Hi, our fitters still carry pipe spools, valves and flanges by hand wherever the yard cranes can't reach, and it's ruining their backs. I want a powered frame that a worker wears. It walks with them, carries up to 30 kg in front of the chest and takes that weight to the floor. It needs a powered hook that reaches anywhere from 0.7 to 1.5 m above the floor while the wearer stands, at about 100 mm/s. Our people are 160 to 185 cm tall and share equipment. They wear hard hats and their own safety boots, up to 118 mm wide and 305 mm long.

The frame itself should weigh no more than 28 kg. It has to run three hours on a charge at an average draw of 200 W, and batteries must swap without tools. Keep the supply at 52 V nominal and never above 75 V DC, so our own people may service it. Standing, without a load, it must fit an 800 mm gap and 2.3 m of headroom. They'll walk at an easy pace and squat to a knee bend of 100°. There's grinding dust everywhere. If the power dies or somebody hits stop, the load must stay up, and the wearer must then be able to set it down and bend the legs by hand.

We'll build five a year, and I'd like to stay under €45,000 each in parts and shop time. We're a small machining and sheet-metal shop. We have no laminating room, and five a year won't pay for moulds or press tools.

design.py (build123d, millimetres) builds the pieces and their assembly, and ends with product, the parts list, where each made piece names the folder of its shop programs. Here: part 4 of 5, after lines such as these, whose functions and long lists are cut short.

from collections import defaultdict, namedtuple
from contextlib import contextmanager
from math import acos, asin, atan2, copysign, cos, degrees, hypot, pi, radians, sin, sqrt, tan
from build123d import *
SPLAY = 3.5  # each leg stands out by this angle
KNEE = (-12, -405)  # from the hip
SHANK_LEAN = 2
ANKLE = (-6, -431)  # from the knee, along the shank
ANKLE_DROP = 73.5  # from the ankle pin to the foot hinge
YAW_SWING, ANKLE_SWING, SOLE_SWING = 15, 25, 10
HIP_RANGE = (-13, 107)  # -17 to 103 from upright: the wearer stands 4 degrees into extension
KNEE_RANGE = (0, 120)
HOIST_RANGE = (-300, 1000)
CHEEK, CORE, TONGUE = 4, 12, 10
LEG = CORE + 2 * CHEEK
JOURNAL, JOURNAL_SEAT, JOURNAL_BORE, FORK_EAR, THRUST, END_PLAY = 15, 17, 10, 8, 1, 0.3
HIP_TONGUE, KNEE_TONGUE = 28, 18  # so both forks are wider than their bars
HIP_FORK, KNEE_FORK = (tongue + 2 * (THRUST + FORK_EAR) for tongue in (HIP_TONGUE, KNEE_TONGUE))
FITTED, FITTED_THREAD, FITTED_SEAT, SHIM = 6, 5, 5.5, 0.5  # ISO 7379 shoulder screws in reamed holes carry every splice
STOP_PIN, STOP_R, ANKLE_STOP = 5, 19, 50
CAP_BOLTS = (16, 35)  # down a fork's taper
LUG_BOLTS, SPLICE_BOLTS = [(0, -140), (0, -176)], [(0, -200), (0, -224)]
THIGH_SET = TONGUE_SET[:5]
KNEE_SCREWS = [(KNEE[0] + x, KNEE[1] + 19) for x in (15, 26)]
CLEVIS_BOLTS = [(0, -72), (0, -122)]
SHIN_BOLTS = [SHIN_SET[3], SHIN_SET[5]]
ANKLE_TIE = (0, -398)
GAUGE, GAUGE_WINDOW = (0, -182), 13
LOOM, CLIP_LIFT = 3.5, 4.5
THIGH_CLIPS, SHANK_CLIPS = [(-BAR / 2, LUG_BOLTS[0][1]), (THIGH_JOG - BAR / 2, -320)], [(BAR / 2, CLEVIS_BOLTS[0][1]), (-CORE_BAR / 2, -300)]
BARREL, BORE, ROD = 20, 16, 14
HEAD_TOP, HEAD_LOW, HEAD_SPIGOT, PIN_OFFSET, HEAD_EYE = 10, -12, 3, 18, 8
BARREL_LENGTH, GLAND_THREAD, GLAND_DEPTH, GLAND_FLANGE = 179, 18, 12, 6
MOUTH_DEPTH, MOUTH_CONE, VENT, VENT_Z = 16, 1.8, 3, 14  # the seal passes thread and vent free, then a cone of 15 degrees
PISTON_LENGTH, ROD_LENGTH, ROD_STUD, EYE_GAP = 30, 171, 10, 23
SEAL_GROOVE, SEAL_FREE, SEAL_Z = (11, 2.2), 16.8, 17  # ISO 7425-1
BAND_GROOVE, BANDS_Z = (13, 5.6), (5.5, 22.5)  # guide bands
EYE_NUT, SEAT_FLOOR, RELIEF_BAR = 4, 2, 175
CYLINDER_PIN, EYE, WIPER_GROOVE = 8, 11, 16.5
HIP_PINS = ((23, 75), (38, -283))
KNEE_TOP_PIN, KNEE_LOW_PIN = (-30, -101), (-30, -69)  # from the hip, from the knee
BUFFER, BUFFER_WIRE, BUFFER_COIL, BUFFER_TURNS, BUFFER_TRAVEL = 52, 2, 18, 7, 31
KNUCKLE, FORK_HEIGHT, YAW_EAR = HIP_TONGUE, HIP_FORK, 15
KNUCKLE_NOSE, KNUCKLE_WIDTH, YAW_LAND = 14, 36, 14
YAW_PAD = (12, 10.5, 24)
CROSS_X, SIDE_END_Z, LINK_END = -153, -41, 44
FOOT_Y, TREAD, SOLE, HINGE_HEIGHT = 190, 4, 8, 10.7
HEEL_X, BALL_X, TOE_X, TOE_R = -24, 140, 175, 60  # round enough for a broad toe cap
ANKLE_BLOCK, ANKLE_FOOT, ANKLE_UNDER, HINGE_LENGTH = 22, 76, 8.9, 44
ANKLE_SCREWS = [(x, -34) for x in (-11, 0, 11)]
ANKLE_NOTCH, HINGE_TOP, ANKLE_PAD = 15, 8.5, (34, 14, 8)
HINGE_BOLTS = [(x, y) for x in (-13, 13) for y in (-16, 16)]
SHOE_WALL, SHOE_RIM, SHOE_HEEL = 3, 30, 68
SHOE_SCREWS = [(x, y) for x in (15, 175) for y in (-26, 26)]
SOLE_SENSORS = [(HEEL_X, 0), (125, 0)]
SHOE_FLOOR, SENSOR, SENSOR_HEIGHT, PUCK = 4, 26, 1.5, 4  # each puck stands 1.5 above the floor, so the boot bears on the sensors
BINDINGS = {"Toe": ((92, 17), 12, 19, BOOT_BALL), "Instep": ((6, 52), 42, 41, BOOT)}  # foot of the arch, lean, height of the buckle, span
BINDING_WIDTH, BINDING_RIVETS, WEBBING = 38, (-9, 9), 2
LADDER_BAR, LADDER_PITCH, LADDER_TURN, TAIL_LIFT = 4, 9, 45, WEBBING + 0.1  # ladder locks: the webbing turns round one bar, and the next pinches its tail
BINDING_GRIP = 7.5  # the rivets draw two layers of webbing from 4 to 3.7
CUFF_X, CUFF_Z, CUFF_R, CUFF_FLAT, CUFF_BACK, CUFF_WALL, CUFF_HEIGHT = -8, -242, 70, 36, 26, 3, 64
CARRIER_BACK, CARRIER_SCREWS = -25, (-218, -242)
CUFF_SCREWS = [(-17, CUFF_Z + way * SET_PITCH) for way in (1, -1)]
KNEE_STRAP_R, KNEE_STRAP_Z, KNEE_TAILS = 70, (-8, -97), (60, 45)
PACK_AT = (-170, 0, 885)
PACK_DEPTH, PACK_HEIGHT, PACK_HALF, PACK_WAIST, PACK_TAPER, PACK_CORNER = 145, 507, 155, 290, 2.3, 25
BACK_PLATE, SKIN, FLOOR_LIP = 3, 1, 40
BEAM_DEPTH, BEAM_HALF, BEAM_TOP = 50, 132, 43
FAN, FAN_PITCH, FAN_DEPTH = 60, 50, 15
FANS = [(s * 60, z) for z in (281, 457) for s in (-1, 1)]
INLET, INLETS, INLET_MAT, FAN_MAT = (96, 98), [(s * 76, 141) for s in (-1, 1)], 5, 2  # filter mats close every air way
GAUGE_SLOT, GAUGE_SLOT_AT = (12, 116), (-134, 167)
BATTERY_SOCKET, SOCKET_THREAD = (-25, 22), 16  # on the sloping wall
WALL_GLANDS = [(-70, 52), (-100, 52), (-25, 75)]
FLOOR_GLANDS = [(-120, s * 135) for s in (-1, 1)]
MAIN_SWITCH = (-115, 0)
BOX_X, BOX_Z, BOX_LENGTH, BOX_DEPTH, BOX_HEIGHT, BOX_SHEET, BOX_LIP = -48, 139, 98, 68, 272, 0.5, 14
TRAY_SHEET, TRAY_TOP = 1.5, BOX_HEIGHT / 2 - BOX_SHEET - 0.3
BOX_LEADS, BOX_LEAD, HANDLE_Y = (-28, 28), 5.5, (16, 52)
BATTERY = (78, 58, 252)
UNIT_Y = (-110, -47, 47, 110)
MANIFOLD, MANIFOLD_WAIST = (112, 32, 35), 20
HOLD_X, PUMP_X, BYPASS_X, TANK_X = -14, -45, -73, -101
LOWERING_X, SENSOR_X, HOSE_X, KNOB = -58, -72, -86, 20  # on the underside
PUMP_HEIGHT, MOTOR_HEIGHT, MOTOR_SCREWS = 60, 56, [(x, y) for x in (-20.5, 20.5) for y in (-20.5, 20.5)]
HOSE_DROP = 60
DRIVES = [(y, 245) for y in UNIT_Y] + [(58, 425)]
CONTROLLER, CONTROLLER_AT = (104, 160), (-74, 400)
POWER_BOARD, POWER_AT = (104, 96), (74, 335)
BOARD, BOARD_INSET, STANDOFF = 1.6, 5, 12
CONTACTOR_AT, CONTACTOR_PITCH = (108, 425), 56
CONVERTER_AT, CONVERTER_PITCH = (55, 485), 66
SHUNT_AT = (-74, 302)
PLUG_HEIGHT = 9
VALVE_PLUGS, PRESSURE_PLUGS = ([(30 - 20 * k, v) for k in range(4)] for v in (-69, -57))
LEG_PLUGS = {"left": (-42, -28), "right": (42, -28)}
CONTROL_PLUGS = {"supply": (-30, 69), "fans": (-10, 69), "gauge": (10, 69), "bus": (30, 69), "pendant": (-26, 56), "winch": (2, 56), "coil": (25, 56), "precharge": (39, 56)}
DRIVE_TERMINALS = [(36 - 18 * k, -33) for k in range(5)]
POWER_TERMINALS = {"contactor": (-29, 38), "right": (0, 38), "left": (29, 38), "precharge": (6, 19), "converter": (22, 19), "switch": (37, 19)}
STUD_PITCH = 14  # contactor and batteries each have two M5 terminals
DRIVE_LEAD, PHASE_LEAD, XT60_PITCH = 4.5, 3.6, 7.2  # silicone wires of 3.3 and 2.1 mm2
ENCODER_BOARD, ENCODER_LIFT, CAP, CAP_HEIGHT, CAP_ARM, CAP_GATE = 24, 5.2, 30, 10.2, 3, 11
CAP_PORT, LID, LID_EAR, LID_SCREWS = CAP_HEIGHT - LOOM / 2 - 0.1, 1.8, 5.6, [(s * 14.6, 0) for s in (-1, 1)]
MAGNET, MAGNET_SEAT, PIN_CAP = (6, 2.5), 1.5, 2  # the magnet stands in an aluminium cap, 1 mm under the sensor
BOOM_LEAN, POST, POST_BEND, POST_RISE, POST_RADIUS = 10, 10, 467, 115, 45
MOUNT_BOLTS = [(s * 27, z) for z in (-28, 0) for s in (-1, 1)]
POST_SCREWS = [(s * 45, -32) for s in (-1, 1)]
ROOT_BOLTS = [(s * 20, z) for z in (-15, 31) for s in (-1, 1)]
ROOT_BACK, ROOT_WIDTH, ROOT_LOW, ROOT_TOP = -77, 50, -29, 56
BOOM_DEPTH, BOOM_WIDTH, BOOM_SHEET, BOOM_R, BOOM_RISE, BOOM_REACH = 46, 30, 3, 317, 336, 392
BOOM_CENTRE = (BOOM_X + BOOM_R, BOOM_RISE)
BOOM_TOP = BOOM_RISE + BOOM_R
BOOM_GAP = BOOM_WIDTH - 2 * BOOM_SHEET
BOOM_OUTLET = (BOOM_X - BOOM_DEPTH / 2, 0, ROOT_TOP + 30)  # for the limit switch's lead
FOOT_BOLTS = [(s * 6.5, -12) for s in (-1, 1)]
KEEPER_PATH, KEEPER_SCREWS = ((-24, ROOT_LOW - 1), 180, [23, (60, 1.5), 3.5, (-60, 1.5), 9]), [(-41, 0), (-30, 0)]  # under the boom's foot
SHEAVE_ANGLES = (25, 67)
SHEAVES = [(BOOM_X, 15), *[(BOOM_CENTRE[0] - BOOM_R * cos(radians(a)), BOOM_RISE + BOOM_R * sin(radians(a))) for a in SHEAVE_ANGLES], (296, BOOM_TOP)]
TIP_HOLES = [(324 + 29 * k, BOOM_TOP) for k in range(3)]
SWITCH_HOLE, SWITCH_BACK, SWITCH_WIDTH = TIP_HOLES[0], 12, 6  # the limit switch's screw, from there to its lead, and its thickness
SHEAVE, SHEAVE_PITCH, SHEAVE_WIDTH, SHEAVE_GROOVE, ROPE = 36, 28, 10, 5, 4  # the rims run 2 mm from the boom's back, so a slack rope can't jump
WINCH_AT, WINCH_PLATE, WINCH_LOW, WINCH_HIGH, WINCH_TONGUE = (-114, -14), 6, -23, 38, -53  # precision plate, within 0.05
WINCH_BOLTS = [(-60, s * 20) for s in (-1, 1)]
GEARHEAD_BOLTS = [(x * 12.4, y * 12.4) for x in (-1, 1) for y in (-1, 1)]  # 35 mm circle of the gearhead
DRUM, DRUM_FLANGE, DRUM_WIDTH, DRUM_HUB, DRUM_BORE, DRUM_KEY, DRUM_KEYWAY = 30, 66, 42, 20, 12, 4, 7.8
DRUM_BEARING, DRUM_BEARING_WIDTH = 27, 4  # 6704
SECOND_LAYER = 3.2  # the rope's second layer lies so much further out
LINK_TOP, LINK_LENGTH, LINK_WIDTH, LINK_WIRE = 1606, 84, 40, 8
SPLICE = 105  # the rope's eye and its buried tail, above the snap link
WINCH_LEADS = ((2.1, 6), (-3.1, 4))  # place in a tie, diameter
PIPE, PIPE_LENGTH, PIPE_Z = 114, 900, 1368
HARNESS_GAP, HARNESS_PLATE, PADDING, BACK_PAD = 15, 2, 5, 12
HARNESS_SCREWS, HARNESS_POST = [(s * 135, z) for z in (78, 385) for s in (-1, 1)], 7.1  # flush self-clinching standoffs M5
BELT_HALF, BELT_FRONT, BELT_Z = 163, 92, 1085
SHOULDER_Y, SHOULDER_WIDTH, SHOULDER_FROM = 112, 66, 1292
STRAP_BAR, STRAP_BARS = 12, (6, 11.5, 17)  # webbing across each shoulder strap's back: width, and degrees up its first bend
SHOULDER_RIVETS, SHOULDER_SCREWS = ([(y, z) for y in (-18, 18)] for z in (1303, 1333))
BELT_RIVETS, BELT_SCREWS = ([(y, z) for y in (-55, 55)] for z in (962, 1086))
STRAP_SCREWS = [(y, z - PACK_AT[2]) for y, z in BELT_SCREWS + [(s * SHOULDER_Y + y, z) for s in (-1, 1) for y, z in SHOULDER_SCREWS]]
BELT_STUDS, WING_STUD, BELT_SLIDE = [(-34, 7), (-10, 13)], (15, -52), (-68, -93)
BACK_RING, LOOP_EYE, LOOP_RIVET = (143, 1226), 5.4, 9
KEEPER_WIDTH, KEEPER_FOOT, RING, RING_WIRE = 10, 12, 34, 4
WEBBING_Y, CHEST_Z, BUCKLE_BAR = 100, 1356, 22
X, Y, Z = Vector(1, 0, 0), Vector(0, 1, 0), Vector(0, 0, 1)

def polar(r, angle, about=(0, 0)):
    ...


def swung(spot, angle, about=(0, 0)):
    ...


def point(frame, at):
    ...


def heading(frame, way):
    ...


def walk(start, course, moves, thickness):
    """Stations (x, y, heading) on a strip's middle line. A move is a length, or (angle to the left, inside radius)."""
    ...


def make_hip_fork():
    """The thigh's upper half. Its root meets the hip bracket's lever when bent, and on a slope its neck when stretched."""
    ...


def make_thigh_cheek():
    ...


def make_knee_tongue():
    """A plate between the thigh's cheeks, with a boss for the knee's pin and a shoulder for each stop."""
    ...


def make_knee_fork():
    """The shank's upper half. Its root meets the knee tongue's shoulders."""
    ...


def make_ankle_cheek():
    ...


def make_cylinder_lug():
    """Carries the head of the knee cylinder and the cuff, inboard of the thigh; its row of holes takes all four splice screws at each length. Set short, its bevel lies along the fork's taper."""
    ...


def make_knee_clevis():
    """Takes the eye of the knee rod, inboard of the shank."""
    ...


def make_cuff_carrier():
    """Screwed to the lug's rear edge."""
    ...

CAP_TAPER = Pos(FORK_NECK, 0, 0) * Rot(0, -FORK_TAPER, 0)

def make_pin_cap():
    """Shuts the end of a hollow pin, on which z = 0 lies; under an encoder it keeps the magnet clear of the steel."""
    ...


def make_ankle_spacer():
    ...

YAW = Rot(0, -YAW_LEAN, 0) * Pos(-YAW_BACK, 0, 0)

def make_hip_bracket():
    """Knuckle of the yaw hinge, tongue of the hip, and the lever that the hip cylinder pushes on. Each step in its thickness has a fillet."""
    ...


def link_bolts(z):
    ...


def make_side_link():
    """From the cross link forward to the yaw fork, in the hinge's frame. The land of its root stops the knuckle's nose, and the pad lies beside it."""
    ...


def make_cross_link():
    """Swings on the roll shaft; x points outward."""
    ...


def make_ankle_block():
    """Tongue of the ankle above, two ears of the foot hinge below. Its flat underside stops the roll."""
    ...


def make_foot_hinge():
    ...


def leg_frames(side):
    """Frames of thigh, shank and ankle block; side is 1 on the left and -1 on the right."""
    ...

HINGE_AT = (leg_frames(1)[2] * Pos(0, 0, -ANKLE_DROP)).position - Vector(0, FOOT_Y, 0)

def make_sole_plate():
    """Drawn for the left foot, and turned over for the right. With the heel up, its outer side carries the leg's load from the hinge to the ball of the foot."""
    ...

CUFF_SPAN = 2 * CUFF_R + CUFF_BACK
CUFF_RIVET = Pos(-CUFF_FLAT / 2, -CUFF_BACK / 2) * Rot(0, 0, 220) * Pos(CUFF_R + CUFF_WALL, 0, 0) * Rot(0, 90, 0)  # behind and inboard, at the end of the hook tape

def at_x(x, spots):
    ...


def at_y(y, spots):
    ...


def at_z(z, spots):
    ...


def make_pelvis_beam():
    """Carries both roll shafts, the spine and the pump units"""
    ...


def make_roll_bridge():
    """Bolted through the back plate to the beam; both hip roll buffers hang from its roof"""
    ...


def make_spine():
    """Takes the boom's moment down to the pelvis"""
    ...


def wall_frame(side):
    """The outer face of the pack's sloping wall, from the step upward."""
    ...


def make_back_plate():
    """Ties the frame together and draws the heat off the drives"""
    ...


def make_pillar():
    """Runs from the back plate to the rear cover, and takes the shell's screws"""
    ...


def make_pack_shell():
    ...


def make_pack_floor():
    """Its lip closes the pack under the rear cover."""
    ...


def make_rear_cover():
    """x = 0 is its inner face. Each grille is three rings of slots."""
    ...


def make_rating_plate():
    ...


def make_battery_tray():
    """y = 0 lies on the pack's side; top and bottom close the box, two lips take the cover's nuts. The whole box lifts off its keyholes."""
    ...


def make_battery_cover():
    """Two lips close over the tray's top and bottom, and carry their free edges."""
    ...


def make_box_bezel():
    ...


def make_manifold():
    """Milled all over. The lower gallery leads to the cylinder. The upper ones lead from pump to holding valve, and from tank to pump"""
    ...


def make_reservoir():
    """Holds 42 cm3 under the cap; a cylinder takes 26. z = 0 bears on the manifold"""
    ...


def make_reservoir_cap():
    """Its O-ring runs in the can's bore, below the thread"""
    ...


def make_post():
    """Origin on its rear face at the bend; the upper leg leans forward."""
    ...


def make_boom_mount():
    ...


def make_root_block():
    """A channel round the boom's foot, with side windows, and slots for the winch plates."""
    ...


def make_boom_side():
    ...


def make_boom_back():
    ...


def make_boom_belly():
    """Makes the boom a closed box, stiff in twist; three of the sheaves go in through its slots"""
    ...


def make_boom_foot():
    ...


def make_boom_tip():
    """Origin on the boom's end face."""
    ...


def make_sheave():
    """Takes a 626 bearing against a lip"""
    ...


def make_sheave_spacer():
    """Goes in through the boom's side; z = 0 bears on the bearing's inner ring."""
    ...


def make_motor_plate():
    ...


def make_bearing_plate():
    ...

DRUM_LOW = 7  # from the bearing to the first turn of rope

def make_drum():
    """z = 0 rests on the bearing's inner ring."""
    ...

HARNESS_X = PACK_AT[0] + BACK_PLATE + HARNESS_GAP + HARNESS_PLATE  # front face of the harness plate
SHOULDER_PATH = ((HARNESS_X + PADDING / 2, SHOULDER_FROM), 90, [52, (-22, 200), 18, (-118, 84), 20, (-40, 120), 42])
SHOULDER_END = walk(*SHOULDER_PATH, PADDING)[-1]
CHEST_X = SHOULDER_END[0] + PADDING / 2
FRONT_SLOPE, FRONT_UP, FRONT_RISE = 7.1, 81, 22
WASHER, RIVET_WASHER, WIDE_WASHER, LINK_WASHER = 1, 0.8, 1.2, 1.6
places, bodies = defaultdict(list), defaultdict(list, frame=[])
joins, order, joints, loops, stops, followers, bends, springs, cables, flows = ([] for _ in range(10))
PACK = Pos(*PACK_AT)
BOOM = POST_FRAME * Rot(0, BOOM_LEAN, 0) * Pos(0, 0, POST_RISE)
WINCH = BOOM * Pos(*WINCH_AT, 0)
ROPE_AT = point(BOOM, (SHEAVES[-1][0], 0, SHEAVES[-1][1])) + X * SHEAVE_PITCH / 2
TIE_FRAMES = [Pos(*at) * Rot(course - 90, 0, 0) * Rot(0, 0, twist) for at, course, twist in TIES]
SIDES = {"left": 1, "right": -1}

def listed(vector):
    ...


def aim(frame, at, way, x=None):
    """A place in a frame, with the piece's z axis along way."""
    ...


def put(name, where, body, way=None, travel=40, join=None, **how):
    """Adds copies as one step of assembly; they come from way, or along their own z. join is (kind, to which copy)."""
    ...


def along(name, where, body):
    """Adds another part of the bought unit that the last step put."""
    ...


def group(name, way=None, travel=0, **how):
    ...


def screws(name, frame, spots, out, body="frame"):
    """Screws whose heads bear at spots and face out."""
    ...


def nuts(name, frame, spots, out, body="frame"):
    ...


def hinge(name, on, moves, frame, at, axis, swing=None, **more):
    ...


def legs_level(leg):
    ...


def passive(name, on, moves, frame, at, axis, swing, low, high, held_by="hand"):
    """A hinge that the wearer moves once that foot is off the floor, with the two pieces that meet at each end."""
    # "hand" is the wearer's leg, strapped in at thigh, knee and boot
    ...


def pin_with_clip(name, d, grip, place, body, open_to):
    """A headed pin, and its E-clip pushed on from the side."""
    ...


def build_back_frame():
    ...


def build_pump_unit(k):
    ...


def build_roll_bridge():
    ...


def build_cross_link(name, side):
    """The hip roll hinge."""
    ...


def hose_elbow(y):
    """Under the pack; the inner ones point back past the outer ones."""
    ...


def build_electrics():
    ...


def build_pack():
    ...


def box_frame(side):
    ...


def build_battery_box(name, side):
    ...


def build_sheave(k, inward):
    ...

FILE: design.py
def build_boom():
    forward, up = heading(BOOM, X), heading(BOOM, Z)
    with group("boom", -Y, 130):
        far = put("Boom side", BOOM * Pos(0, (BOOM_WIDTH - BOOM_SHEET) / 2, 0), "frame")
        back = put("Boom back", BOOM, "frame", -Y, join=("weld", far))
        foot = put("Boom foot", BOOM, "frame", -Y, join=("weld", far))
        belly = put("Boom belly", BOOM, "frame", -Y, join=("weld", far))
        near = put("Boom side", BOOM * Pos(0, (BOOM_SHEET - BOOM_WIDTH) / 2, 0), "frame", -Y, join=("weld", back))
        joins.extend([near, piece, "weld"] for piece in (foot, belly))
        put("Boom grommet", aim(BOOM, BOOM_OUTLET, -X), "frame", travel=10, join=("snap", back))
        put("Latch keeper", BOOM, "frame", -up, 15)
        screws("Button screw M4x10", BOOM, at_z(ROOT_LOW - 2, KEEPER_SCREWS), -Z)
        put("Boom tip", BOOM * Pos(BOOM_REACH, 0, BOOM_TOP), "frame", forward, 30)
        for side in SIDES.values():
            screws("Button screw M5x10", BOOM, at_y(side * BOOM_WIDTH / 2, TIP_HOLES[2:]), side * Y)
        put("Root block", BOOM, "frame", -forward, 55)
        screws("Button screw M5x20", BOOM, at_x(ROOT_BACK, FOOT_BOLTS), -X)
        for k, angle in enumerate((0, *SHEAVE_ANGLES, 90)):
            build_sheave(k, heading(Rot(0, angle, 0), X))
        put("Limit switch", BOOM * Pos(SWITCH_HOLE[0], (BOOM_GAP - SWITCH_WIDTH) / 2, BOOM_TOP), "frame", -up, 50)
        screws("Button screw M5x10", BOOM, at_y(BOOM_WIDTH / 2, [SWITCH_HOLE]), Y)
        put("Boom mount", BOOM, "frame", forward, 30)
        screws("Cap screw M5x25", BOOM, at_x(-6, ROOT_BOLTS), X)
        with group("winch", -forward, 50):
            face, low = WINCH * Pos(0, 0, WINCH_HIGH + WINCH_PLATE), WINCH * Pos(0, 0, WINCH_LOW + WINCH_PLATE)
            put("Motor plate", BOOM * Pos(0, 0, WINCH_HIGH), "frame")
            put("Gearhead", face, "frame")
            along("Gearhead shaft", face, "drum")
            along("Winch motor", face, "frame")
            along("Winch brake", face, "frame")
            screws("Button screw M4x14", WINCH, at_z(WINCH_HIGH, GEARHEAD_BOLTS), -Z)
            drum = put("Drum", low, "drum", -up)
            put("Rope coil", low * Pos(0, 0, DRUM_LOW), "drum", join=("linked", drum), in_place="wound")
            with group("drum bearing", -up, 15):
                base = put("Bearing plate", BOOM * Pos(0, 0, WINCH_LOW), "frame")
                put("Drum bearing outer", low * Pos(0, 0, -DRUM_BEARING_WIDTH), "frame", travel=12, join=("press", base))
                joins.append([along("Drum bearing inner", low * Pos(0, 0, -DRUM_BEARING_WIDTH), "drum"), drum, "press"])
        screws("Cap screw M4x25", BOOM, at_z(ROOT_TOP, WINCH_BOLTS), Z)
        screws("Button screw M4x20", BOOM, at_z(ROOT_LOW, WINCH_BOLTS), -Z)
    screws("Button screw M6x25", BOOM, at_x(POST, MOUNT_BOLTS), X)
    screws("Bright screw M5x10", BOOM, at_x(0, POST_SCREWS), -X)
    hinge("drum", "frame", "drum", WINCH, (0, 0, WINCH_HIGH), Z)


FRONT_LOCK = SHOULDER_END[1] - 1
FRONT_TOP = FRONT_LOCK - FRONT_RISE - (30 + WEBBING / 2) * sin(radians(FRONT_SLOPE))


def front_strap_frame(side):
    bend = Vector(CHEST_X + WEBBING / 2 + (30 + WEBBING / 2) * (1 - cos(radians(FRONT_SLOPE))), side * WEBBING_Y, FRONT_TOP)
    return Pos(*bend) * Rot(0, -FRONT_SLOPE, 0) * Pos(0, 0, -FRONT_UP)


def buckle_up(name, buckle_at, strap, spots):
    """A buckle with a strap hitched round the bar of each of its ladders."""
    buckle = put(name, buckle_at, "frame")
    return [put(strap, spot, "frame", join=("tie", buckle), in_place="threaded") for spot in spots]


def build_harness():
    sheet_at, waist, flips = Pos(HARNESS_X, 0, PACK_AT[2]), Pos(0, 0, BELT_Z), [Rot(90 - side * 90, 0, 0) for side in SIDES.values()]
    with group("harness", X, 60):
        sheet = put("Harness plate", sheet_at, "frame")
        put("Back pad", sheet_at, "frame", X, join=("glue", sheet))
        belt = put("Hip belt", waist, "frame", X)
        put("Harness rivet", [aim(Pos(), at, X) for at in at_x(HARNESS_X + PADDING, BELT_RIVETS)], "frame", travel=16)
        shoulders, fronts = [], []
        for name, side in SIDES.items():
            shoulders.append(put("Shoulder strap", Pos(0, side * SHOULDER_Y, 0), "frame", Z, 70))
            put("Harness rivet", [aim(Pos(0, side * SHOULDER_Y, 0), at, X) for at in at_x(HARNESS_X + PADDING, SHOULDER_RIVETS)], "frame", travel=16)
            start, upward, (straight, (_, r), *_) = SHOULDER_PATH
            bars = [("Strap bar", walk(start, upward, [straight, (-angle, r)], PADDING)[-1]) for angle in STRAP_BARS]
            for trim, (x, z, course) in (*bars, ("Strap slide", walk(*SHOULDER_PATH, PADDING)[5])):
                put(trim, Pos(x, side * SHOULDER_Y, z) * Rot(0, -course, 0) * Pos(0, 0, PADDING / 2), "frame", travel=10, join=("sew", shoulders[-1]))
            put("Strap slide", aim(waist, (BELT_SLIDE[0], side * BELT_HALF, BELT_SLIDE[1]), side * Y, X), "frame", travel=10, join=("sew", belt))
            put("Rivet", aim(waist, (WING_STUD[0], side * BELT_HALF, WING_STUD[1]), side * Y), "frame", travel=12)
            loop = Pos(HARNESS_X, side * BACK_RING[0], BACK_RING[1]) * Rot(90 - side * 90, 0, 0)
            put("Ring loop", loop, "frame", X, 15)
            along("Back ring", aim(loop, (WEBBING + LOOP_EYE / 2 + RING / 2 - 0.4, 0, 0), Y), "frame")
            put("Short rivet", aim(loop, (WEBBING, -LOOP_RIVET, 0), X), "frame", travel=12)
            with group(f"{name} front strap", X, 20):
                fronts += buckle_up("Ladder lock", aim(Pos(), (CHEST_X + WEBBING, side * WEBBING_Y, FRONT_LOCK), X, -Z), "Front strap", [front_strap_frame(side)])
            joins.append([f"Ladder lock-{len(fronts)}", shoulders[-1], "sew"])
        with group("chest strap", X, 20):
            halves = buckle_up("Chest buckle", aim(Pos(), (CHEST_X + WEBBING, 0, CHEST_Z), X, Y), "Chest strap", [Pos(CHEST_X, 0, CHEST_Z) * flip for flip in flips])
        joins.extend([half, shoulder, "sew"] for half, shoulder in zip(halves, shoulders))
        with group("waist strap", X, 150):
            halves = buckle_up("Waist buckle", aim(Pos(), (BELT_FRONT, 0, BELT_Z), X, Y), "Waist strap", [waist * flip for flip in flips])
        for side, strap, front in zip(SIDES.values(), halves, fronts):
            out = side * Y
            joins.extend([strap, cloth, "sew"] for cloth in (belt, front))
            put("Belt stud", [aim(waist, at, out) for at in at_y(side * (BELT_HALF + WEBBING), BELT_STUDS)], "frame", travel=15)
            hanging = Pos(16, side * (BELT_HALF + 1.5 * WEBBING + TAIL_LIFT), BELT_Z) * Rot(0, -33, 0)
            tail = put("Belt tail", hanging, "frame", out, 15, ("sew", strap))
            for cloth, seat in ((tail, hanging * Pos(0, side * WEBBING / 2, -130)), (belt, waist * Pos(-66, side * BELT_HALF, 4))):
                keeper = aim(seat, (0, 0, 0), side * X, -Z)
                put("Ring keeper", keeper, "frame", out, 15, ("sew", cloth))
                along("Belt ring", aim(keeper, (RING / 2 + 0.2, RING_WIRE / 2 + 0.4, 0), Y), "frame")
        chest = front_strap_frame(1) * Pos(WEBBING / 2, 0, -30)
        put("Pendant", chest, "frame", X, 20)
        along("Pendant keys", chest, "frame")
        along("Pendant knob", chest, "frame")
        along("Stop button", aim(chest, (30, 0, -38), X), "frame")
        screws("Button screw M4x10", chest, [(-WEBBING, 0, 30)], -X)
        put("Release handle", front_strap_frame(-1) * Pos(WEBBING / 2, 0, 0), "frame", X, 20, ("sew", fronts[1]))
    screws("Button screw M5x10", sheet_at, at_x(0, HARNESS_SCREWS), X)
    nuts("Wide washer", sheet_at, at_x(PADDING, STRAP_SCREWS), X)
    screws("Button screw M5x16", sheet_at, at_x(PADDING + WIDE_WASHER, STRAP_SCREWS), X)


def fit_washers(tongue, pivot, thick, body):
    """A thrust washer on each face of a tongue; the pivot's z is the pin's axis."""
    for way in (-1, 1):
        put("Thrust washer", aim(pivot, (0, 0, way * (thick - END_PLAY) / 2), way * Z), body, travel=10, join=("glue", tongue))


def fit_pin(name, pivot, width, tongue, body, ears, other, magnet=True):
    """Presses a pin through the ears' empty seats into the tongue, and then a bush over each of its ends. The outer cap carries the encoder's magnet."""
    pin = put(name, pivot, body, travel=width + 4, join=("press", tongue))
    for way in (-1, 1):
        put("Journal bush", aim(pivot, (0, 0, way * (width / 2 - FORK_EAR)), way * Z), other, travel=14, join=("press", ears))
    for way in (1,) if magnet else (-1, 1):
        cap = put("Pin cap", aim(pivot, (0, 0, way * width / 2), way * Z), body, travel=10, join=("glue", pin))
    if magnet:
        put("Magnet", pivot * Pos(0, 0, width / 2 + PIN_CAP - MAGNET_SEAT), body, travel=8, join=("glue", cap))


def fit_ankle_cheek(frame, way, body):
    """A cheek with its flanged bush, laid on from that side."""
    with group(f"ankle cheek {len(places['Ankle cheek']) + 1}", heading(frame, way * Y), 25):
        cheek = put("Ankle cheek", frame * Pos(0, way * (CORE + CHEEK) / 2, 0), body)
        put("Pivot bush", aim(frame, (ANKLE[0], way * CORE / 2, ANKLE[1]), -way * Y), body, travel=10, join=("press", cheek))
    return cheek


def washers_and_nuts(frame, spots, side, body):
    nuts("Washer M5", frame, at_y(-side * LEG / 2, spots), -side * Y, body)
    nuts("Lock nut M5", frame, at_y(-side * (LEG / 2 + WASHER), spots), -side * Y, body)


def fitted_bolts(frame, spots, side, body):
    """Shoulder screws through a bar; a shim under each head lets the nut clamp."""
    nuts("Shim", frame, at_y(side * LEG / 2, spots), side * Y, body)
    put("Shoulder screw 6x20", [aim(frame, at, side * Y) for at in at_y(side * (LEG / 2 + SHIM), spots)], body, travel=33)
    washers_and_nuts(frame, spots, side, body)


def fitted_screws(frame, spots, side, body):
    """Shoulder screws through a bar into the seats of a lug."""
    put("Shoulder screw 6x25", [aim(frame, at, side * Y) for at in at_y(side * LEG / 2, spots)], body, travel=38)


def fit_clips(frame, spots, edges, body):
    for (x, z), edge in zip(spots, edges):
        put("Cable clip", aim(frame, (x, 0, z), copysign(1, x) * X, Z), body, travel=10, join=("glue", edge))


def fit_encoder(frame, width, side, body):
    cap_at = aim(frame, (0, side * width / 2, 0), side * Y, Z)
    with group(f"encoder of the {body}", heading(cap_at, Z), 20):
        cap = put("Encoder cap", cap_at, body)
        put("Encoder board", aim(cap_at, (0, 0, ENCODER_LIFT + BOARD), -Z, X), body, heading(cap_at, Z), 10, ("glue", cap))
    screws("Button screw M4x8", cap_at * CAP_TAPER, [(-down, 0, CAP_ARM) for down in CAP_BOLTS], Z, body)
    put("Encoder lid", cap_at * Pos(0, 0, CAP_HEIGHT), body, travel=10)
    screws("Tapping screw 2.2x6.5", cap_at, at_z(CAP_HEIGHT + LID, LID_SCREWS), Z, body)


def cylinder_frame(frame, y, top, low, ahead):
    """The head's frame and the length along the axis, for pins at top and low; the barrel lies ahead of the top pin (1) or behind it."""
    dx, dz = low[0] - top[0], low[1] - top[1]
    length = sqrt(dx * dx + dz * dz - PIN_OFFSET**2)
    turn = degrees(atan2(-length, ahead * PIN_OFFSET) - atan2(dz, dx))
    return frame * Pos(top[0], y, top[1]) * Rot(0, turn, 0) * Rot(0, 0, 90 - ahead * 90) * Pos(PIN_OFFSET, 0, 0), length


def cylinder_pins(joint, bend=0):
    """Both pins of a cylinder, from the hip, with its joint bent by so many degrees."""
    return (HIP_PINS[0], swung(HIP_PINS[1], bend)) if joint == "hip" else (KNEE_TOP_PIN, swung(KNEE_LOW_PIN, -SHANK_LEAN - bend, KNEE))


def stroke(joint, bend):
    """How far the rod stands out from where it is drawn."""
    bent, drawn = (cylinder_frame(Pos(), 0, *cylinder_pins(joint, angle), 1)[1] for angle in (bend, 0))
    return round(bent - drawn, 3)


def cylinders(side):
    """For hip and knee: the head's frame, its length, and the place of its elbow."""
    thigh, found = leg_frames(side)[0], {}
    for joint, y, ahead, slope in (("hip", 0, 1, 205), ("knee", -side * LEG, -1, 140)):
        head, length = cylinder_frame(thigh, y, *cylinder_pins(joint), ahead)
        out, (x, z) = side * ahead * Y, polar(1, slope)
        found[joint] = head, length, aim(head, out * BARREL / 2, out, (ahead * x, 0, z))
    return found


ELBOWS = {"hip": (35, 88), "knee": (50, 70), "pack": (HOSE_DROP, 48)}  # stem, hose tail; the knee's tail swings outboard of the side link


def build_cylinder(name, side, joint, upper, lower, swing):
    head_at, length, elbow_at = cylinders(side)[joint]
    barrel_body, rod_body, down = f"{name} {joint} barrel", f"{name} {joint} rod", heading(head_at, -Z)
    out = Y if heading(head_at, Y).Y * side > 0 else -Y
    mouth, eye_at = aim(head_at, (0, 0, HEAD_LOW - BARREL_LENGTH), Z, -out.Y * X), head_at * Pos(0, 0, -length)
    rod_at = eye_at * Pos(0, 0, EYE_GAP)
    with group(f"{name} {joint} cylinder", heading(head_at, X), 45):
        head = put("Knee head" if joint == "knee" else "Cylinder head", head_at, barrel_body)
        barrel = put("Barrel", mouth, barrel_body, down, 12, ("weld", head))
        put("Vent filter", aim(mouth, (0, BARREL / 2 - 0.2, VENT_Z), Y), barrel_body, travel=6, join=("press", barrel))
        with group(rod_body, down, 80):
            put("Rod", rod_at, rod_body)
            piston = put("Piston", rod_at * Pos(0, 0, ROD_LENGTH), rod_body, travel=14)
            put("Piston seal", rod_at * Pos(0, 0, ROD_LENGTH + SEAL_Z), rod_body, in_place="opened")
            put("Guide band", [rod_at * Pos(0, 0, ROD_LENGTH + z + 0.05) for z in BANDS_Z], rod_body, in_place="opened")
        with group(f"{name} {joint} gland", down, 190):
            nose = put("Gland", mouth, barrel_body)
            put("Wiper ring", mouth * Pos(0, 0, -3), barrel_body, down, 8)
        if joint == "knee":
            buffer, top = f"{name} knee buffer", rod_at * Pos(0, 0, BUFFER)
            washer = put("Buffer washer", top, buffer, down, BUFFER + 5)  # keeps the coil's end off the bronze gland
            spring = put("Buffer spring", rod_at, "frame", down, BUFFER + 5)
            put("Spring seat", rod_at * Pos(0, 0, -SEAT_FLOOR), rod_body, down, 10)
            springs.append({"copy": spring, "from": [rod_body, listed(rod_at.position)], "to": [buffer, listed(top.position)]})
            followers.append({"joint": buffer, "between": [washer, nose], "toward": 1})
        put("Eye nut", rod_at * Pos(0, 0, -EYE_NUT - SEAT_FLOOR * (joint == "knee")), rod_body, down, 10)
        put("Rod end", eye_at, rod_body, down, 30)
        put(f"{joint.capitalize()} elbow", elbow_at, barrel_body, travel=12)
        put("Bleed plug", aim(elbow_at, (0, 0, -BARREL), -Z), barrel_body, travel=12)
    for body, at, way in ((barrel_body, head_at * Pos(-PIN_OFFSET, 0, 0), -1), (lower, eye_at, -1 if joint == "knee" else 1)):
        pin_with_clip("Cylinder pin", CYLINDER_PIN, LEG, aim(at, way * out * LEG / 2, way * out), body, heading(head_at, -Z if body == barrel_body else -X))
    hinge(barrel_body, upper, barrel_body, head_at, (-PIN_OFFSET, 0, 0), Y)
    joints.append({"name": rod_body, "type": "slide", "on": barrel_body, "moves": rod_body, "at": listed(mouth.position), "axis": listed(down), "range": sorted(stroke(joint, bend) for bend in swing), "after": legs_level(name)})
    if joint == "knee":
        joints.append({"name": buffer, "type": "slide", "on": rod_body, "moves": buffer, "at": listed(top.position), "axis": listed(-down), "range": [-BUFFER_TRAVEL, 0]})
    loops.append({"between": [rod_body, lower], "at": listed(eye_at.position), "axis": listed(heading(head_at, Y))})
    stem, tail = ELBOWS[joint]
    flows.append({"of": "oil", "bar": RELIEF_BAR, "in": listed(point(elbow_at, (tail - 3, 0, stem))), "out": listed(point(head_at, (0, 0, HEAD_LOW - HEAD_SPIGOT + 2))), "bore": 3.5})
    return [barrel, piston]


def foot_frame(side):
    return Pos(0, side * FOOT_Y, HINGE_AT.Z - HINGE_HEIGHT)


def build_foot(name, side):
    """The origin of a foot lies on top of its sole plate."""
    foot, body, flip = foot_frame(side), f"{name} foot", Rot(90 - side * 90, 0, 0)
    hinge_at = foot * Pos(HINGE_AT.X, side * HINGE_AT.Y, 0)
    with group(body, -side * Y, 70):
        sole = put("Sole plate", foot * Pos(0, 0, -SOLE / 2) * flip, body)
        with group(f"{name} foot hinge", Z, 30):
            knuckle = put("Foot hinge", hinge_at, body)
            for way in (-1, 1):
                put("Eye bush", aim(hinge_at, (way * (HINGE_LENGTH / 2 - TONGUE), 0, HINGE_HEIGHT), way * X), body, travel=14, join=("press", knuckle))
        screws("Button screw M5x14", hinge_at, at_z(-SOLE, HINGE_BOLTS), -Z, body)
        for x, y in SOLE_SENSORS:
            sensor = put("Sole sensor", foot * Pos(x, y, 0), body, travel=10, join=("glue", sole))
            put("Sensor puck", foot * Pos(x, y, SENSOR_HEIGHT), body, travel=10, join=("glue", sensor))
        put("Overshoe", foot, body, travel=30)
        screws("Sunk screw M4x8", foot, at_z(SHOE_FLOOR, SHOE_SCREWS), Z, body)
        for tread in ("Heel tread", "Toe tread"):
            put(tread, foot * Pos(0, 0, -SOLE - TREAD / 2) * flip, body, -Z, 15, ("glue", sole))
        for kind, ((x, z), lean, rise, span) in BINDINGS.items():
            arch = foot * Pos(x, 0, z) * Rot(0, lean, 0)
            with group(f"{name} {kind.lower()} buckle", side * Y, 15):
                buckle = put("Strap buckle", aim(arch, (0, side * (span / 2 + WEBBING), rise), side * Y, Z), body)
                tab = put(f"{kind} tab", arch * Rot(0, 0, 90 - side * 90) * Pos(0, span / 2, 0), body, join=("tie", buckle), along=buckle)
            strap = put(f"{kind} strap", arch * Rot(0, 0, 90 + side * 90), body, join=("tie", buckle), in_place="threaded")
            for way in (-1, 1):
                seats = [aim(arch, (x, way * (span / 2 - SHOE_WALL + BINDING_GRIP - RIVET_WASHER), 0), way * Y) for x in BINDING_RIVETS]
                put("Washer M4", seats, body, travel=12)
                put("Long rivet", [seat * Pos(0, 0, RIVET_WASHER) for seat in seats], body, travel=16, join=("stake", tab if way == side else strap))
    return sole, knuckle


def build_cuff(name, side, thigh, body):
    cuff = thigh * Pos(CUFF_X, -side * (1.5 * LEG + CUFF_SPAN / 2 + CUFF_WALL + WEBBING), CUFF_Z) * Rot(90 - side * 90, 0, 0)
    with group(f"{name} cuff", heading(thigh, -side * Y), 20):
        shell = put("Cuff shell", cuff, body)
        put("Washer M4", cuff * CUFF_RIVET * Pos(0, 0, -CUFF_WALL - WASHER), body, heading(cuff * CUFF_RIVET, -Z), 10)
        put("Short rivet", cuff * CUFF_RIVET, body, travel=12)
        put("Cuff pad", cuff, body, heading(cuff, X), 70, ("glue", shell))
        put("Cuff strap", cuff, body, heading(cuff, X), 45)
    screws("Button screw M5x16", thigh, at_y(-side * (1.5 * LEG + CUFF_WALL + WEBBING), CUFF_SCREWS), -side * Y, body)

def build_leg(name, side):
    thigh, shank, ankle = leg_frames(side)
    link, bracket, upper, lower, block = (f"{name} {part}" for part in ("hip link", "hip bracket", "thigh", "shank", "ankle block"))
    out, yaw, hip, knee = heading(thigh, side * Y), thigh * YAW, aim(thigh, (0, 0, 0), side * Y), aim(shank, (0, 0, 0), side * Y)

    with group(f"{name} side link", out, 30):
        ears = put("Side link", yaw, link)
        buffer = put("Yaw pad", yaw * Pos(-KNUCKLE_NOSE, side * (KNUCKLE_WIDTH - YAW_PAD[1]) / 2, 0), link, out, 15, ("glue", ears))
    seats = [(CROSS_X, side * LEG / 2, z) for z in link_bolts(SIDE_END_Z)]
    nuts("Washer M8", thigh, seats, side * Y, link)
    screws("Button screw M8x40", thigh * Pos(0, side * LINK_WASHER, 0), seats, side * Y, link)
    with group(bracket, heading(yaw, X), 35):
        knuckle = put("Hip bracket", thigh, bracket)
        fit_washers(knuckle, yaw, KNUCKLE, bracket)
        fit_washers(knuckle, hip, HIP_TONGUE, bracket)
        put("Eye bush", aim(thigh, (HIP_PINS[0][0], -TONGUE / 2, HIP_PINS[0][1]), Y), bracket, -heading(thigh, Y), 14, ("press", knuckle))
    fit_pin("Hip pin", yaw, FORK_HEIGHT, knuckle, bracket, ears, link, magnet=False)
    bends.append([buffer, knuckle])
    passive(f"{name} hip yaw", link, bracket, yaw, (0, 0, 0), side * Z, (-YAW_SWING, YAW_SWING), [ears, knuckle], [ears, knuckle], None)

    hip_fork = put("Hip fork", thigh, upper, heading(thigh, -Z), 45)
    fit_pin("Hip pin", hip, HIP_FORK, knuckle, bracket, hip_fork, upper)
    put("Thigh cheek", thigh * Pos(0, -side * (CORE + CHEEK) / 2, 0), upper, -out, 25)
    with group(f"{name} knee tongue", out, 25):
        knee_tongue = put("Knee tongue", thigh, upper)
        fit_washers(knee_tongue, knee, KNEE_TONGUE, upper)
        screws("Bright sunk screw M3x6", thigh, at_y(side * CORE / 2, KNEE_SCREWS), side * Y, upper)
    put("Thigh cheek", thigh * Pos(0, side * (CORE + CHEEK) / 2, 0), upper, out, 25)
    inboard = thigh * Pos(0, -side * LEG, 0)
    with group(f"{name} cylinder lug", -out, 25):
        lug = put("Cylinder lug", inboard, upper)
        put("Eye bush", aim(inboard, (KNEE_TOP_PIN[0], -TONGUE / 2, KNEE_TOP_PIN[1]), Y), upper, -heading(thigh, Y), 14, ("press", lug))
        put("Cuff carrier", inboard, upper, -heading(thigh, X), 25)
        screws("Cap screw M4x25", inboard, [(CARRIER_BACK, 0, z) for z in CARRIER_SCREWS], -X, upper)
    fitted_screws(thigh, LUG_BOLTS + SPLICE_BOLTS, side, upper)
    fitted_bolts(thigh, THIGH_SET[::4], side, upper)
    fit_encoder(thigh, HIP_FORK, side, upper)
    fit_clips(thigh, THIGH_CLIPS, (hip_fork, knee_tongue), upper)
    # Hip and knee are held by the load bearing on their cylinders' oil, and by the wearer the other way
    hinge(f"{name} hip", bracket, upper, thigh, (0, 0, 0), -Y, HIP_RANGE, holds_by="load", after=legs_level(name))
    stops.extend({"joint": f"{name} hip", "at": end, "between": [hip_fork, knuckle]} for end in HIP_RANGE)

    with group(f"{name} knee fork", heading(shank, -Z), 45):
        core = put("Knee fork", shank, lower)
        for way in (-1, 1):
            put("Strain gauge", aim(shank, (way * GAUGE_WINDOW / 2, 0, GAUGE[1]), -way * X, Y), lower, out, 16, join=("glue", core))
        put("Gauge sleeve", shank, lower, heading(shank, -Z), 225, ("glue", core))
    fit_pin("Knee pin", knee, KNEE_FORK, knee_tongue, upper, core, lower)
    put("Knee clevis", shank * Pos(0, -side * LEG, 0), lower, -out, 25)
    fitted_screws(shank, CLEVIS_BOLTS, side, lower)
    fit_encoder(shank, KNEE_FORK, side, lower)
    hinge(f"{name} knee", upper, lower, shank, (0, 0, 0), Y, KNEE_RANGE, holds_by="load", after=legs_level(name))
    stops.extend({"joint": f"{name} knee", "at": end, "between": [core, knee_tongue]} for end in KNEE_RANGE)

    cheek = fit_ankle_cheek(shank, -side, lower)
    put("Ankle spacer", aim(shank, (ANKLE_TIE[0], -CORE / 2, ANKLE_TIE[1]), Y), lower, out, 20)
    with group(block, out, 30):
        tongue = put("Ankle block", ankle, block)
        screws("Button screw M3x6", ankle, at_y(side * ANKLE_BLOCK / 2, ANKLE_SCREWS), side * Y, block)
        pad = put("Ankle pad", ankle * Pos(0, 0, ANKLE_NOTCH - ANKLE_DROP), block, -heading(ankle, Z), 30, ("glue", tongue))
        put("Pivot pin", aim(ankle, (0, 0, 0), side * Y), block, -heading(ankle, Y), 22, ("press", tongue))
        seats = at_y(-LEG / 2, [polar(STOP_R, 270 + way * ANKLE_STOP) for way in (-1, 1)])
        rear, front = put("Stop pin", [aim(ankle, at, Y) for at in seats], block, -heading(ankle, Y), 22, ("press", tongue))
    fit_ankle_cheek(shank, side, lower)
    fitted_bolts(shank, SHIN_BOLTS, side, lower)
    screws("Button screw M5x30", shank, at_y(side * LEG / 2, [ANKLE_TIE]), side * Y, lower)
    washers_and_nuts(shank, [ANKLE_TIE], side, lower)
    fit_clips(shank, SHANK_CLIPS, (core, core), lower)
    passive(f"{name} ankle", lower, block, ankle, (0, 0, 0), Y, (-ANKLE_SWING, ANKLE_SWING), [cheek, rear], [cheek, front])

    sole, foot_hinge = build_foot(name, side)
    bends.append([pad, foot_hinge])
    pin_with_clip("Foot pin", CYLINDER_PIN, ANKLE_FOOT, aim(ankle, (ANKLE_FOOT / 2, 0, -ANKLE_DROP), X), block, -out)
    passive(f"{name} ankle roll", block, f"{name} foot", ankle, (0, 0, -ANKLE_DROP), side * X, (SPLAY - SOLE_SWING, SPLAY + SOLE_SWING), [tongue, sole], [tongue, sole], [pad, foot_hinge])

    rams = {"hip": build_cylinder(name, side, "hip", bracket, upper, HIP_RANGE), "knee": build_cylinder(name, side, "knee", upper, lower, KNEE_RANGE)}
    build_cuff(name, side, thigh, upper)
    kneecap = shank * Pos(0, -side * (1.5 * LEG + KNEE_STRAP_R), 0)
    put("Knee straps", kneecap, lower, -out, 20)
    along("Knee pad", kneecap, lower)
    screws("Button screw M5x16", kneecap, [(0, side * (KNEE_STRAP_R - 2.3), KNEE_STRAP_Z[1])], -side * Y, lower)
    return rams


def build_load():
    pipe = Pos(ROPE_AT.X, 0, PIPE_Z)
    spool = put("Pipe spool", pipe, "hook", X, 250)
    top = Pos(ROPE_AT.X, 0, LINK_TOP)
    link = put("Snap link", top, "hook", X, 40)
    eye = put("Rope eye", top, "hook", join=("linked", link), in_place="tied")
    put("Rope magnet", top * Pos(0, 0, SPLICE - 5), "hook", travel=8, join=("glue", eye))
    joins.append([spool, put("Sling", pipe, "hook", in_place="tied"), "rests"])
    joints.append({"name": "hoist", "type": "cord", "on": "frame", "moves": "hook", "at": listed(ROPE_AT), "axis": [0, 0, -1], "range": list(HOIST_RANGE)})


def build_robot():
    """Places every copy in the order of assembly, and gives the barrel and piston of each driven leg joint."""
    build_back_frame()
    for k in range(len(UNIT_Y)):
        build_pump_unit(k)
    build_roll_bridge()
    for name, side in SIDES.items():
        build_cross_link(name, side)
    build_electrics()
    build_pack()
    for name, side in SIDES.items():
        build_battery_box(name, side)
    build_boom()
    build_harness()
    rams = {f"{name} {joint}": pair for name, side in SIDES.items() for joint, pair in build_leg(name, side).items()}
    put("Cable tie", TIE_FRAMES, "frame", in_place="tied")
    build_load()
    return rams


def copies(name, piece):
    return [place * piece for place in places[name]]


# ---------------------------------------------------------------- Rope, hoses and cables
SHEATH, RED, ORANGE = "black rubber", "#c0281e plastic", "#f2621e plastic"


def end(frame, at, way, body="frame"):
    """A station of a cable, with the way that it runs there."""
    return [(body, point(frame, at), heading(frame, way))]


def via(frame, *spots, body="frame"):
    """Stations where a cable takes the way between its neighbours."""
    return [(body, point(frame, at), None) for at in spots]


def lead(d, stations, finish=SHEATH):
    through = []
    for k, (body, at, way) in enumerate(stations):
        way = way or (at - stations[k - 1][1]).normalized() + (stations[k + 1][1] - at).normalized()
        through.append([body, listed(at), listed(way.normalized())])
    cables.append({"d": d, "finish": finish, "through": through})


def on_board(centre, spot, shift=0):
    """The mouth of a board's plug, in the pack."""
    return Vector(BACK_PLATE - STANDOFF - BOARD - PLUG_HEIGHT, centre[0] - spot[0] - shift, centre[1] + spot[1])


def from_board(centre, spot, shift=0):
    return end(PACK, on_board(centre, spot, shift), -X)


def to_board(centre, spot, shift=0):
    return end(PACK, on_board(centre, spot, shift), X)


def out_of_wall(k):
    wall, (x, z) = PACK * wall_frame(1), WALL_GLANDS[k]
    return end(wall, (x, -9, z), Y) + end(wall, (x, 23, z), Y)


def lay_rope():
    r, (root, *upper) = SHEAVE_PITCH / 2, SHEAVES
    wraps = [(root, 270, 1), (root, 315, 1), (root, 0, 1), (upper[0], 180, -1), (upper[0], 135, -1), (upper[1], 135, -1), (upper[1], 100, -1), (upper[2], 100, -1), (upper[2], 55, -1), (upper[2], BOOM_LEAN, -1)]
    stations = end(BOOM, (WINCH_AT[0], WINCH_AT[1] + (DRUM + ROPE) / 2 + SECOND_LAYER + 0.3, 2.6), X)
    for centre, angle, turn in wraps:
        (x, z), (dx, dz) = polar(r, angle, centre), polar(turn, angle + 90)
        stations += end(BOOM, (x, 0, z), (dx, 0, dz))
    lead(ROPE, stations, ORANGE)
    lead(ROPE, end(Pos(), ROPE_AT, -Z) + end(Pos(), (ROPE_AT.X, 0, LINK_TOP + SPLICE), -Z, "hook"), ORANGE)


def lay_hoses(name, side):
    loops = {
        "hip": (UNIT_Y[-1], [(-284, 255, 846), (-254, 304, 825), (-211, 323, 837), (-140, 292, 887), (-87, 275, 937)]),
        "knee": (UNIT_Y[-2], [(-307, 174, 857), (-284, 275, 813), (-251, 347, 834), (-196, 341, 885), (-146, 281, 900)]),
    }
    for joint, (unit, loop) in loops.items():
        start, (stem, tail) = (ELBOWS["pack"][1], 0, ELBOWS["pack"][0]), ELBOWS[joint]
        slack = via(Pos(), *[(x, side * y, z) for x, y, z in loop])
        lead(10, end(hose_elbow(side * unit), start, X) + slack + end(cylinders(side)[joint][2], (tail, 0, stem), -X, f"{name} {joint} barrel"))


def lay_leg_loom(name, side):
    """Eight cores from the controller to both encoders, the shank's gauges and the sole."""
    (thigh, shank, _), foot, cap, knee_cap = leg_frames(side), foot_frame(side), HIP_FORK / 2 + CAP_PORT, KNEE_FORK / 2 + CAP_PORT
    upper, lower = f"{name} thigh", f"{name} shank"

    def sided(*spots):
        return [(x, side * y, z) for x, y, z in spots]

    def clipped(frame, spot, body):
        x, z = spot
        return [station for rise in (7, -7) for station in end(frame, (x + copysign(CLIP_LIFT, x), 0, z + rise), -Z, body)]

    x, y = FLOOR_GLANDS[side > 0]
    inside = via(PACK, (-65, side * 70 - 45, 360), (-108, y - side * 10, 280)) + end(PACK, (x, y, 60), -Z) + end(PACK, (x, y, -23), -Z)
    outside = via(Pos(), *sided((-268, 168, 832), (-215, 215, 840))) + via(thigh, *sided((-168, 18, -76), (-120, 18, -62), (-72, 24, -34)), body=f"{name} hip link")
    loop = via(thigh, *sided((-38, 27, -62), (-6, 27, -84), (30, 28, -62), (37, 30, -18)), body=upper) + end(thigh, (16, side * cap, 0), -X, upper) + end(thigh, (8, side * cap, 0), -X, upper)
    lead(LOOM, from_board(CONTROLLER_AT, LEG_PLUGS[name]) + inside + outside + loop)
    down = via(thigh, *sided((-30, 30, -16), (-26, 18, -70)), body=upper) + clipped(thigh, THIGH_CLIPS[0], upper) + via(thigh, (-19, 0, -235), body=upper)
    down += clipped(thigh, THIGH_CLIPS[1], upper) + via(thigh, *sided((-32, 11, -354), (-59, 25, -379), (-53, 29, -398)), body=upper)  # this bow pays out when the thigh is set longer
    lead(LOOM, end(thigh, (-8, side * cap, 0), -X, upper) + end(thigh, (-16, side * cap, 0), -X, upper) + down + end(shank, (-16, side * knee_cap, 0), X, lower) + end(shank, (-8, side * knee_cap, 0), X, lower))
    down = via(shank, *sided((30, 22, -16)), body=lower) + clipped(shank, SHANK_CLIPS[0], lower) + via(shank, *sided((22, -6, -135), (9, -25, -164)), body=lower)
    gauges = [end(shank, (way * 1.5, -side * 12, GAUGE[1]), way * side * Y, lower) for way in (1, -1)]
    lead(LOOM, end(shank, (8, side * knee_cap, 0), X, lower) + end(shank, (16, side * knee_cap, 0), X, lower) + down + gauges[0] + end(shank, (GAUGE_WINDOW / 2 - 1, 0, GAUGE[1]), (1, side, 0), lower))
    spare = []  # a coil inboard of the gauge sleeve pays out when the shank is set longer
    for k in range(5):
        (x, z), (dx, dz) = polar(12, 180 + 90 * k, (0, -214)), polar(1, 270 + 90 * k)
        spare += end(shank, (x, side * (k - 21), z), (dx, 0, dz), lower)
    down = via(shank, *sided((-6, -23, -194)), body=lower) + spare + via(shank, *sided((-19, -12, -250)), body=lower) + clipped(shank, SHANK_CLIPS[1], lower) + via(shank, *sided((-30, -20, -398)), body=lower)
    heel = end(foot, (HEEL_X, side * 63, 14), -Z, f"{name} foot") + end(foot, (HEEL_X, side * 53, 1.2), -side * Y, f"{name} foot") + end(foot, (HEEL_X, side * 13, 1.2), -side * Y, f"{name} foot")
    lead(2, end(shank, (1 - GAUGE_WINDOW / 2, 0, GAUGE[1]), (1, -side, 0), lower) + gauges[1] + down + heel)
    lead(2, end(foot, (HEEL_X + 13, 0, 1.2), X, f"{name} foot") + end(foot, (SOLE_SENSORS[1][0] - 13, 0, 1.2), X, f"{name} foot"))


def lay_battery_leads(name, side):
    wall, box, (x, z) = PACK * wall_frame(side), box_frame(side), BATTERY_SOCKET
    for way, finish in ((1, RED), (-1, SHEATH)):
        grommet, top = (side * way * BOX_LEADS[0], BOX_DEPTH / 2), TRAY_TOP
        loop = via(PACK, (BOX_X - 10 - way * 26, side * 228, PACK_WAIST + 35), (BOX_X - 4 - way * 32, side * 200, PACK_WAIST + 9))
        battery = end(box, (*grommet, top + 3), -Z) + end(box, (*grommet, TRAY_SHEET - top + BATTERY[2]), -Z)
        lead(BOX_LEAD, end(wall, (x - way * 3, side * 52, z), side * Y) + loop + battery, finish)
        terminal = on_board(POWER_AT, POWER_TERMINALS[name], -way * STUD_PITCH / 2)
        arch = via(PACK, (-50, side * 106, 337 + way * 4), (-72, terminal.Y + side * 24, 362 + way * 4))
        lead(BOX_LEAD, end(wall, (x, -side * 12, z + way * 3), -side * Y) + arch + end(PACK, terminal, X), finish)


def lay_pump_wiring(k):
    y, inward, top = UNIT_Y[k], -copysign(1, UNIT_Y[k]), BEAM_TOP + MANIFOLD[2]
    for shift, d in ((-6.6, PHASE_LEAD), (-2.2, PHASE_LEAD), (2.2, PHASE_LEAD), (6.6, 3)):
        lead(d, end(PACK, (-22, y + shift, DRIVES[k][1] - 8), -X) + end(PACK, (PUMP_X, y + shift, top + PUMP_HEIGHT + MOTOR_HEIGHT), -Z))
    for shift, x, rise in ((-2.5, HOLD_X, [(-13, y + inward * 4, 172), (-26, y + inward * 15, 204)]), (2.5, BYPASS_X - 3.5, [(-78, y, 165)])):
        plug = on_board(CONTROLLER_AT, VALVE_PLUGS[k], shift)
        lead(2.5, end(PACK, (x, y, top + 42), Z) + via(PACK, *rise, (-72 - 2 * shift, y + inward * 16, 250), (-62, plug.Y + 4 * k, 318)) + to_board(CONTROLLER_AT, VALVE_PLUGS[k], shift))
    rise = via(PACK, (-88, y + inward * 20, 16), (-122, y + inward * 20, 28), (-135, y + inward * 19, 65), (-120, y + inward * 21, 170), (-92, y + inward * 12, 255), (-75, on_board(CONTROLLER_AT, PRESSURE_PLUGS[k]).Y + 4 * k, 330))
    lead(2.5, end(PACK, (SENSOR_X, y + inward * 3, BEAM_TOP - 28), inward * Y) + rise + to_board(CONTROLLER_AT, PRESSURE_PLUGS[k]))


def bridge(d, start, finish, x, colour=SHEATH):
    """A lead between two points that face the rear cover, arching out to x."""
    middle = (Vector(start) + Vector(finish)) / 2
    lead(d, end(PACK, start, -X) + end(PACK, (x, middle.Y, middle.Z), Vector(finish) - Vector(start)) + end(PACK, finish, X), colour)


def lay_pack_wiring():
    plugs = {name: on_board(CONTROLLER_AT, spot) for name, spot in CONTROL_PLUGS.items()}
    for terminal, (y, z), x in zip(DRIVE_TERMINALS, DRIVES, (-84, -70, -56, -56)):
        for way, colour in ((1, RED), (-1, SHEATH)):
            bridge(DRIVE_LEAD, on_board(POWER_AT, terminal, way * XT60_PITCH / 2), (-22, y - way * XT60_PITCH / 2, z + 10 - way * 3 * (y < 0)), x + way * 2.5 * (y < 0), colour)
    y, z = DRIVES[-1]
    bridge(4, on_board(POWER_AT, DRIVE_TERMINALS[-1]), (-22, y + 4, z + 14), -56, RED)
    bridge(4, (-20, SHUNT_AT[0] + 20, SHUNT_AT[1]), (-22, y - 4, z + 14), -76, RED)
    chain = [plugs["bus"], *[(-22, y + way * 18, z + 22) for y, z in DRIVES for way in (-1, 1)]]
    for start, finish in zip(chain[:-1:2], chain[1::2]):
        bridge(4, start, finish, -50 if abs(Vector(start).Y - finish[1]) > 40 or abs(Vector(start).Z - finish[2]) > 40 else -38)
    for way in (-1, 1):
        bridge(BOX_LEAD, on_board(POWER_AT, POWER_TERMINALS["contactor"], way * STUD_PITCH / 2), (-44, CONTACTOR_AT[0] - way * 8, CONTACTOR_AT[1] - 4), -68, RED)
    bridge(2.5, plugs["coil"], (-44, CONTACTOR_AT[0], CONTACTOR_AT[1] + 14), -84)
    bridge(2.5, plugs["precharge"], on_board(POWER_AT, POWER_TERMINALS["precharge"]), -100)
    bridge(4, on_board(POWER_AT, POWER_TERMINALS["converter"]), (-20, CONVERTER_AT[0] + 20, CONVERTER_AT[1]), -92)
    bridge(4, (-20, CONVERTER_AT[0] - 20, CONVERTER_AT[1]), plugs["supply"], -58)
    lead(3, end(PACK, (*MAIN_SWITCH, 17), Z) + via(PACK, (-108, 0, 200), (-90, 90, 325)) + to_board(POWER_AT, POWER_TERMINALS["switch"]))
    for k, (y, z) in enumerate(FANS):
        for pole, colour in ((-1.25, RED), (1.25, SHEATH)):
            middle = via(PACK, (-100, (y + plugs["fans"].Y) / 2 - pole, (z + plugs["fans"].Z) / 2))
            lead(1.4, end(PACK, (FAN_MAT + FAN_DEPTH - PACK_DEPTH, y - pole, z), X) + middle + end(PACK, plugs["fans"] + Vector(0, -pole, 1.5 * k - 2.25), X), colour)
    gauge = (5 - SKIN - PACK_DEPTH, GAUGE_SLOT_AT[0], GAUGE_SLOT_AT[1] + 45)
    lead(2.5, end(PACK, gauge, X) + via(PACK, (-120, -124, 260), (-75, -95, 440)) + to_board(CONTROLLER_AT, CONTROL_PLUGS["gauge"]))


def lay_winch_wiring():
    stack, way, (y, z) = WINCH * Pos(0, 0, WINCH_HIGH + WINCH_PLATE), Vector(*polar(1, 140), 0), DRIVES[-1]
    power, signal = ([station for tie in TIE_FRAMES for station in end(tie, (x, 0, 0), Z)] for x, _ in WINCH_LEADS)
    loop = power + via(Pos(), (-268, 120, 1730))
    lead(WINCH_LEADS[0][1], end(PACK, (-22, y, z - 12), -X) + via(PACK, (-58, 80, 385)) + out_of_wall(0) + loop + end(stack, way * 66 + Z * 196, -way))
    spare = [station for k in range(5) for station in end(Pos(), (-250 + 3 * k, *polar(60, 90 + 90 * k, (99, 1658))), (0, *polar(1, 180 + 90 * k)))]
    inside = from_board(CONTROLLER_AT, CONTROL_PLUGS["winch"]) + via(PACK, (-90, -20, 430), (-104, 90, 372))
    lead(WINCH_LEADS[1][1], inside + out_of_wall(1) + signal + spare + end(stack, (0, 20, 178), -Y), "#c9cacc plastic")
    r, hole_at = BOOM_R + 14, Pos(*BOOM_OUTLET)
    arch = [end(BOOM, (polar(r, a, BOOM_CENTRE)[0], 8.5, polar(r, a, BOOM_CENTRE)[1]), (-sin(radians(a)), 0, cos(radians(a))))[0] for a in (90, 120, 150, 180)]
    outlet = [station for at, way in (((17, 0, 14), -Z), ((5, 0, 0), -X), ((-2, 0, 0), -X), ((-13, 3, 13), Z)) for station in end(BOOM * hole_at, at, way)] + via(stack, (30, 18, 140))
    lead(2.5, end(BOOM, (SWITCH_HOLE[0] - SWITCH_BACK, 8.5, BOOM_TOP + 5), -X) + end(BOOM, (SHEAVES[-1][0], 8.5, BOOM_TOP + 12), -X) + arch + outlet + end(stack, (*polar(20, 35), 160), (*polar(-1, 35), 0)))
    shoulder = via(Pos(), (-178, 198, 1315), (-135, 165, 1440), (-40, 140, 1510), (55, 128, 1440), (90, 110, 1320))
    inside = from_board(CONTROLLER_AT, CONTROL_PLUGS["pendant"]) + via(PACK, (-72, -10, 440), (-74, 70, 396), (-42, 112, 389))
    lead(5, inside + out_of_wall(2) + shoulder + end(front_strap_frame(1), (16, 0, 35), -Z))
    # The brake's pull cable, over the right shoulder
    release = end(stack, (0, -34, 200), -Y) + via(Pos(), (-165, -138, 1620)) + end(Pos(), (-40, -140, 1510), (1, 0.2, 0))
    lead(5, release + via(Pos(), (55, -128, 1440), (90, -110, 1320)) + end(front_strap_frame(-1), (16, 0, 35), -Z))


def lay_cables():
    lay_rope()
    for name, side in SIDES.items():
        lay_hoses(name, side)
        lay_leg_loom(name, side)
        lay_battery_leads(name, side)
    for k in range(len(UNIT_Y)):
        lay_pump_wiring(k)
    lay_pack_wiring()
    lay_winch_wiring()


if __name__ == "__main__":
    rams = build_robot()
    lay_cables()
    assembly = Compound(children=[
        *copies("Hip fork", make_hip_fork()),  # Hip fork
        *copies("Thigh cheek", make_thigh_cheek()),  # Thigh cheek
        *copies("Knee tongue", make_knee_tongue()),  # Knee tongue
        *copies("Knee fork", make_knee_fork()),  # Knee fork
        *copies("Ankle cheek", make_ankle_cheek()),  # Ankle cheek
        *copies("Cylinder lug", make_cylinder_lug()),  # Cylinder lug
        *copies("Knee clevis", make_knee_clevis()),  # Knee clevis
        *copies("Hip bracket", make_hip_bracket()),  # Hip bracket
        *copies("Side link", make_side_link()),  # Side link
        *copies("Cross link", make_cross_link()),  # Cross link
        *copies("Ankle block", make_ankle_block()),  # Ankle block
        *copies("Foot hinge", make_foot_hinge()),  # Foot hinge
        *copies("Pelvis beam", make_pelvis_beam()),  # Pelvis beam
        *copies("Roll bridge", make_roll_bridge()),  # Roll bridge
        *copies("Spine", make_spine()),  # Spine
        *copies("Sole plate", make_sole_plate()),  # Sole plate
        *copies("Motor plate", make_motor_plate()),  # Motor plate
        *copies("Bearing plate", make_bearing_plate()),  # Bearing plate
        *copies("Back plate", make_back_plate()),  # Back plate
        *copies("Post", make_post()),  # Post
        *copies("Drum", make_drum()),  # Drum
        *copies("Ankle spacer", make_ankle_spacer()),  # Ankle spacer
        *copies("Cuff carrier", make_cuff_carrier()),  # Cuff carrier
        *copies("Pillar", make_pillar()),  # Pillar
        *copies("Manifold", make_manifold()),  # Manifold
        *copies("Sheave", make_sheave()),  # Sheave
        *copies("Sheave spacer", make_sheave_spacer()),  # Sheave spacer
        *copies("Pin cap", make_pin_cap()),  # Pin cap
        *copies("Boom tip", make_boom_tip()),  # Boom tip
        *copies("Boom side", make_boom_side()),  # Boom side
        *copies("Boom back", make_boom_back()),  # Boom back
        *copies("Boom belly", make_boom_belly()),  # Boom belly
        *copies("Boom foot", make_boom_foot()),  # Boom foot
        *copies("Boom mount", make_boom_mount()),  # Boom mount
        *copies("Root block", make_root_block()),  # Root block
        *copies("Reservoir", make_reservoir()),  # Reservoir
        *copies("Reservoir cap", make_reservoir_cap()),  # Reservoir cap
        *copies("Pack shell", make_pack_shell()),  # Pack shell
        *copies("Pack floor", make_pack_floor()),  # Pack floor
        *copies("Rear cover", make_rear_cover()),  # Rear cover
        *copies("Rating plate", make_rating_plate()),  # Rating plate
        *copies("Box bezel", make_box_bezel()),  # Box bezel
        *copies("Battery tray", make_battery_tray()),  # Battery tray
        *copies("Battery cover", make_battery_cover()),  # Battery cover
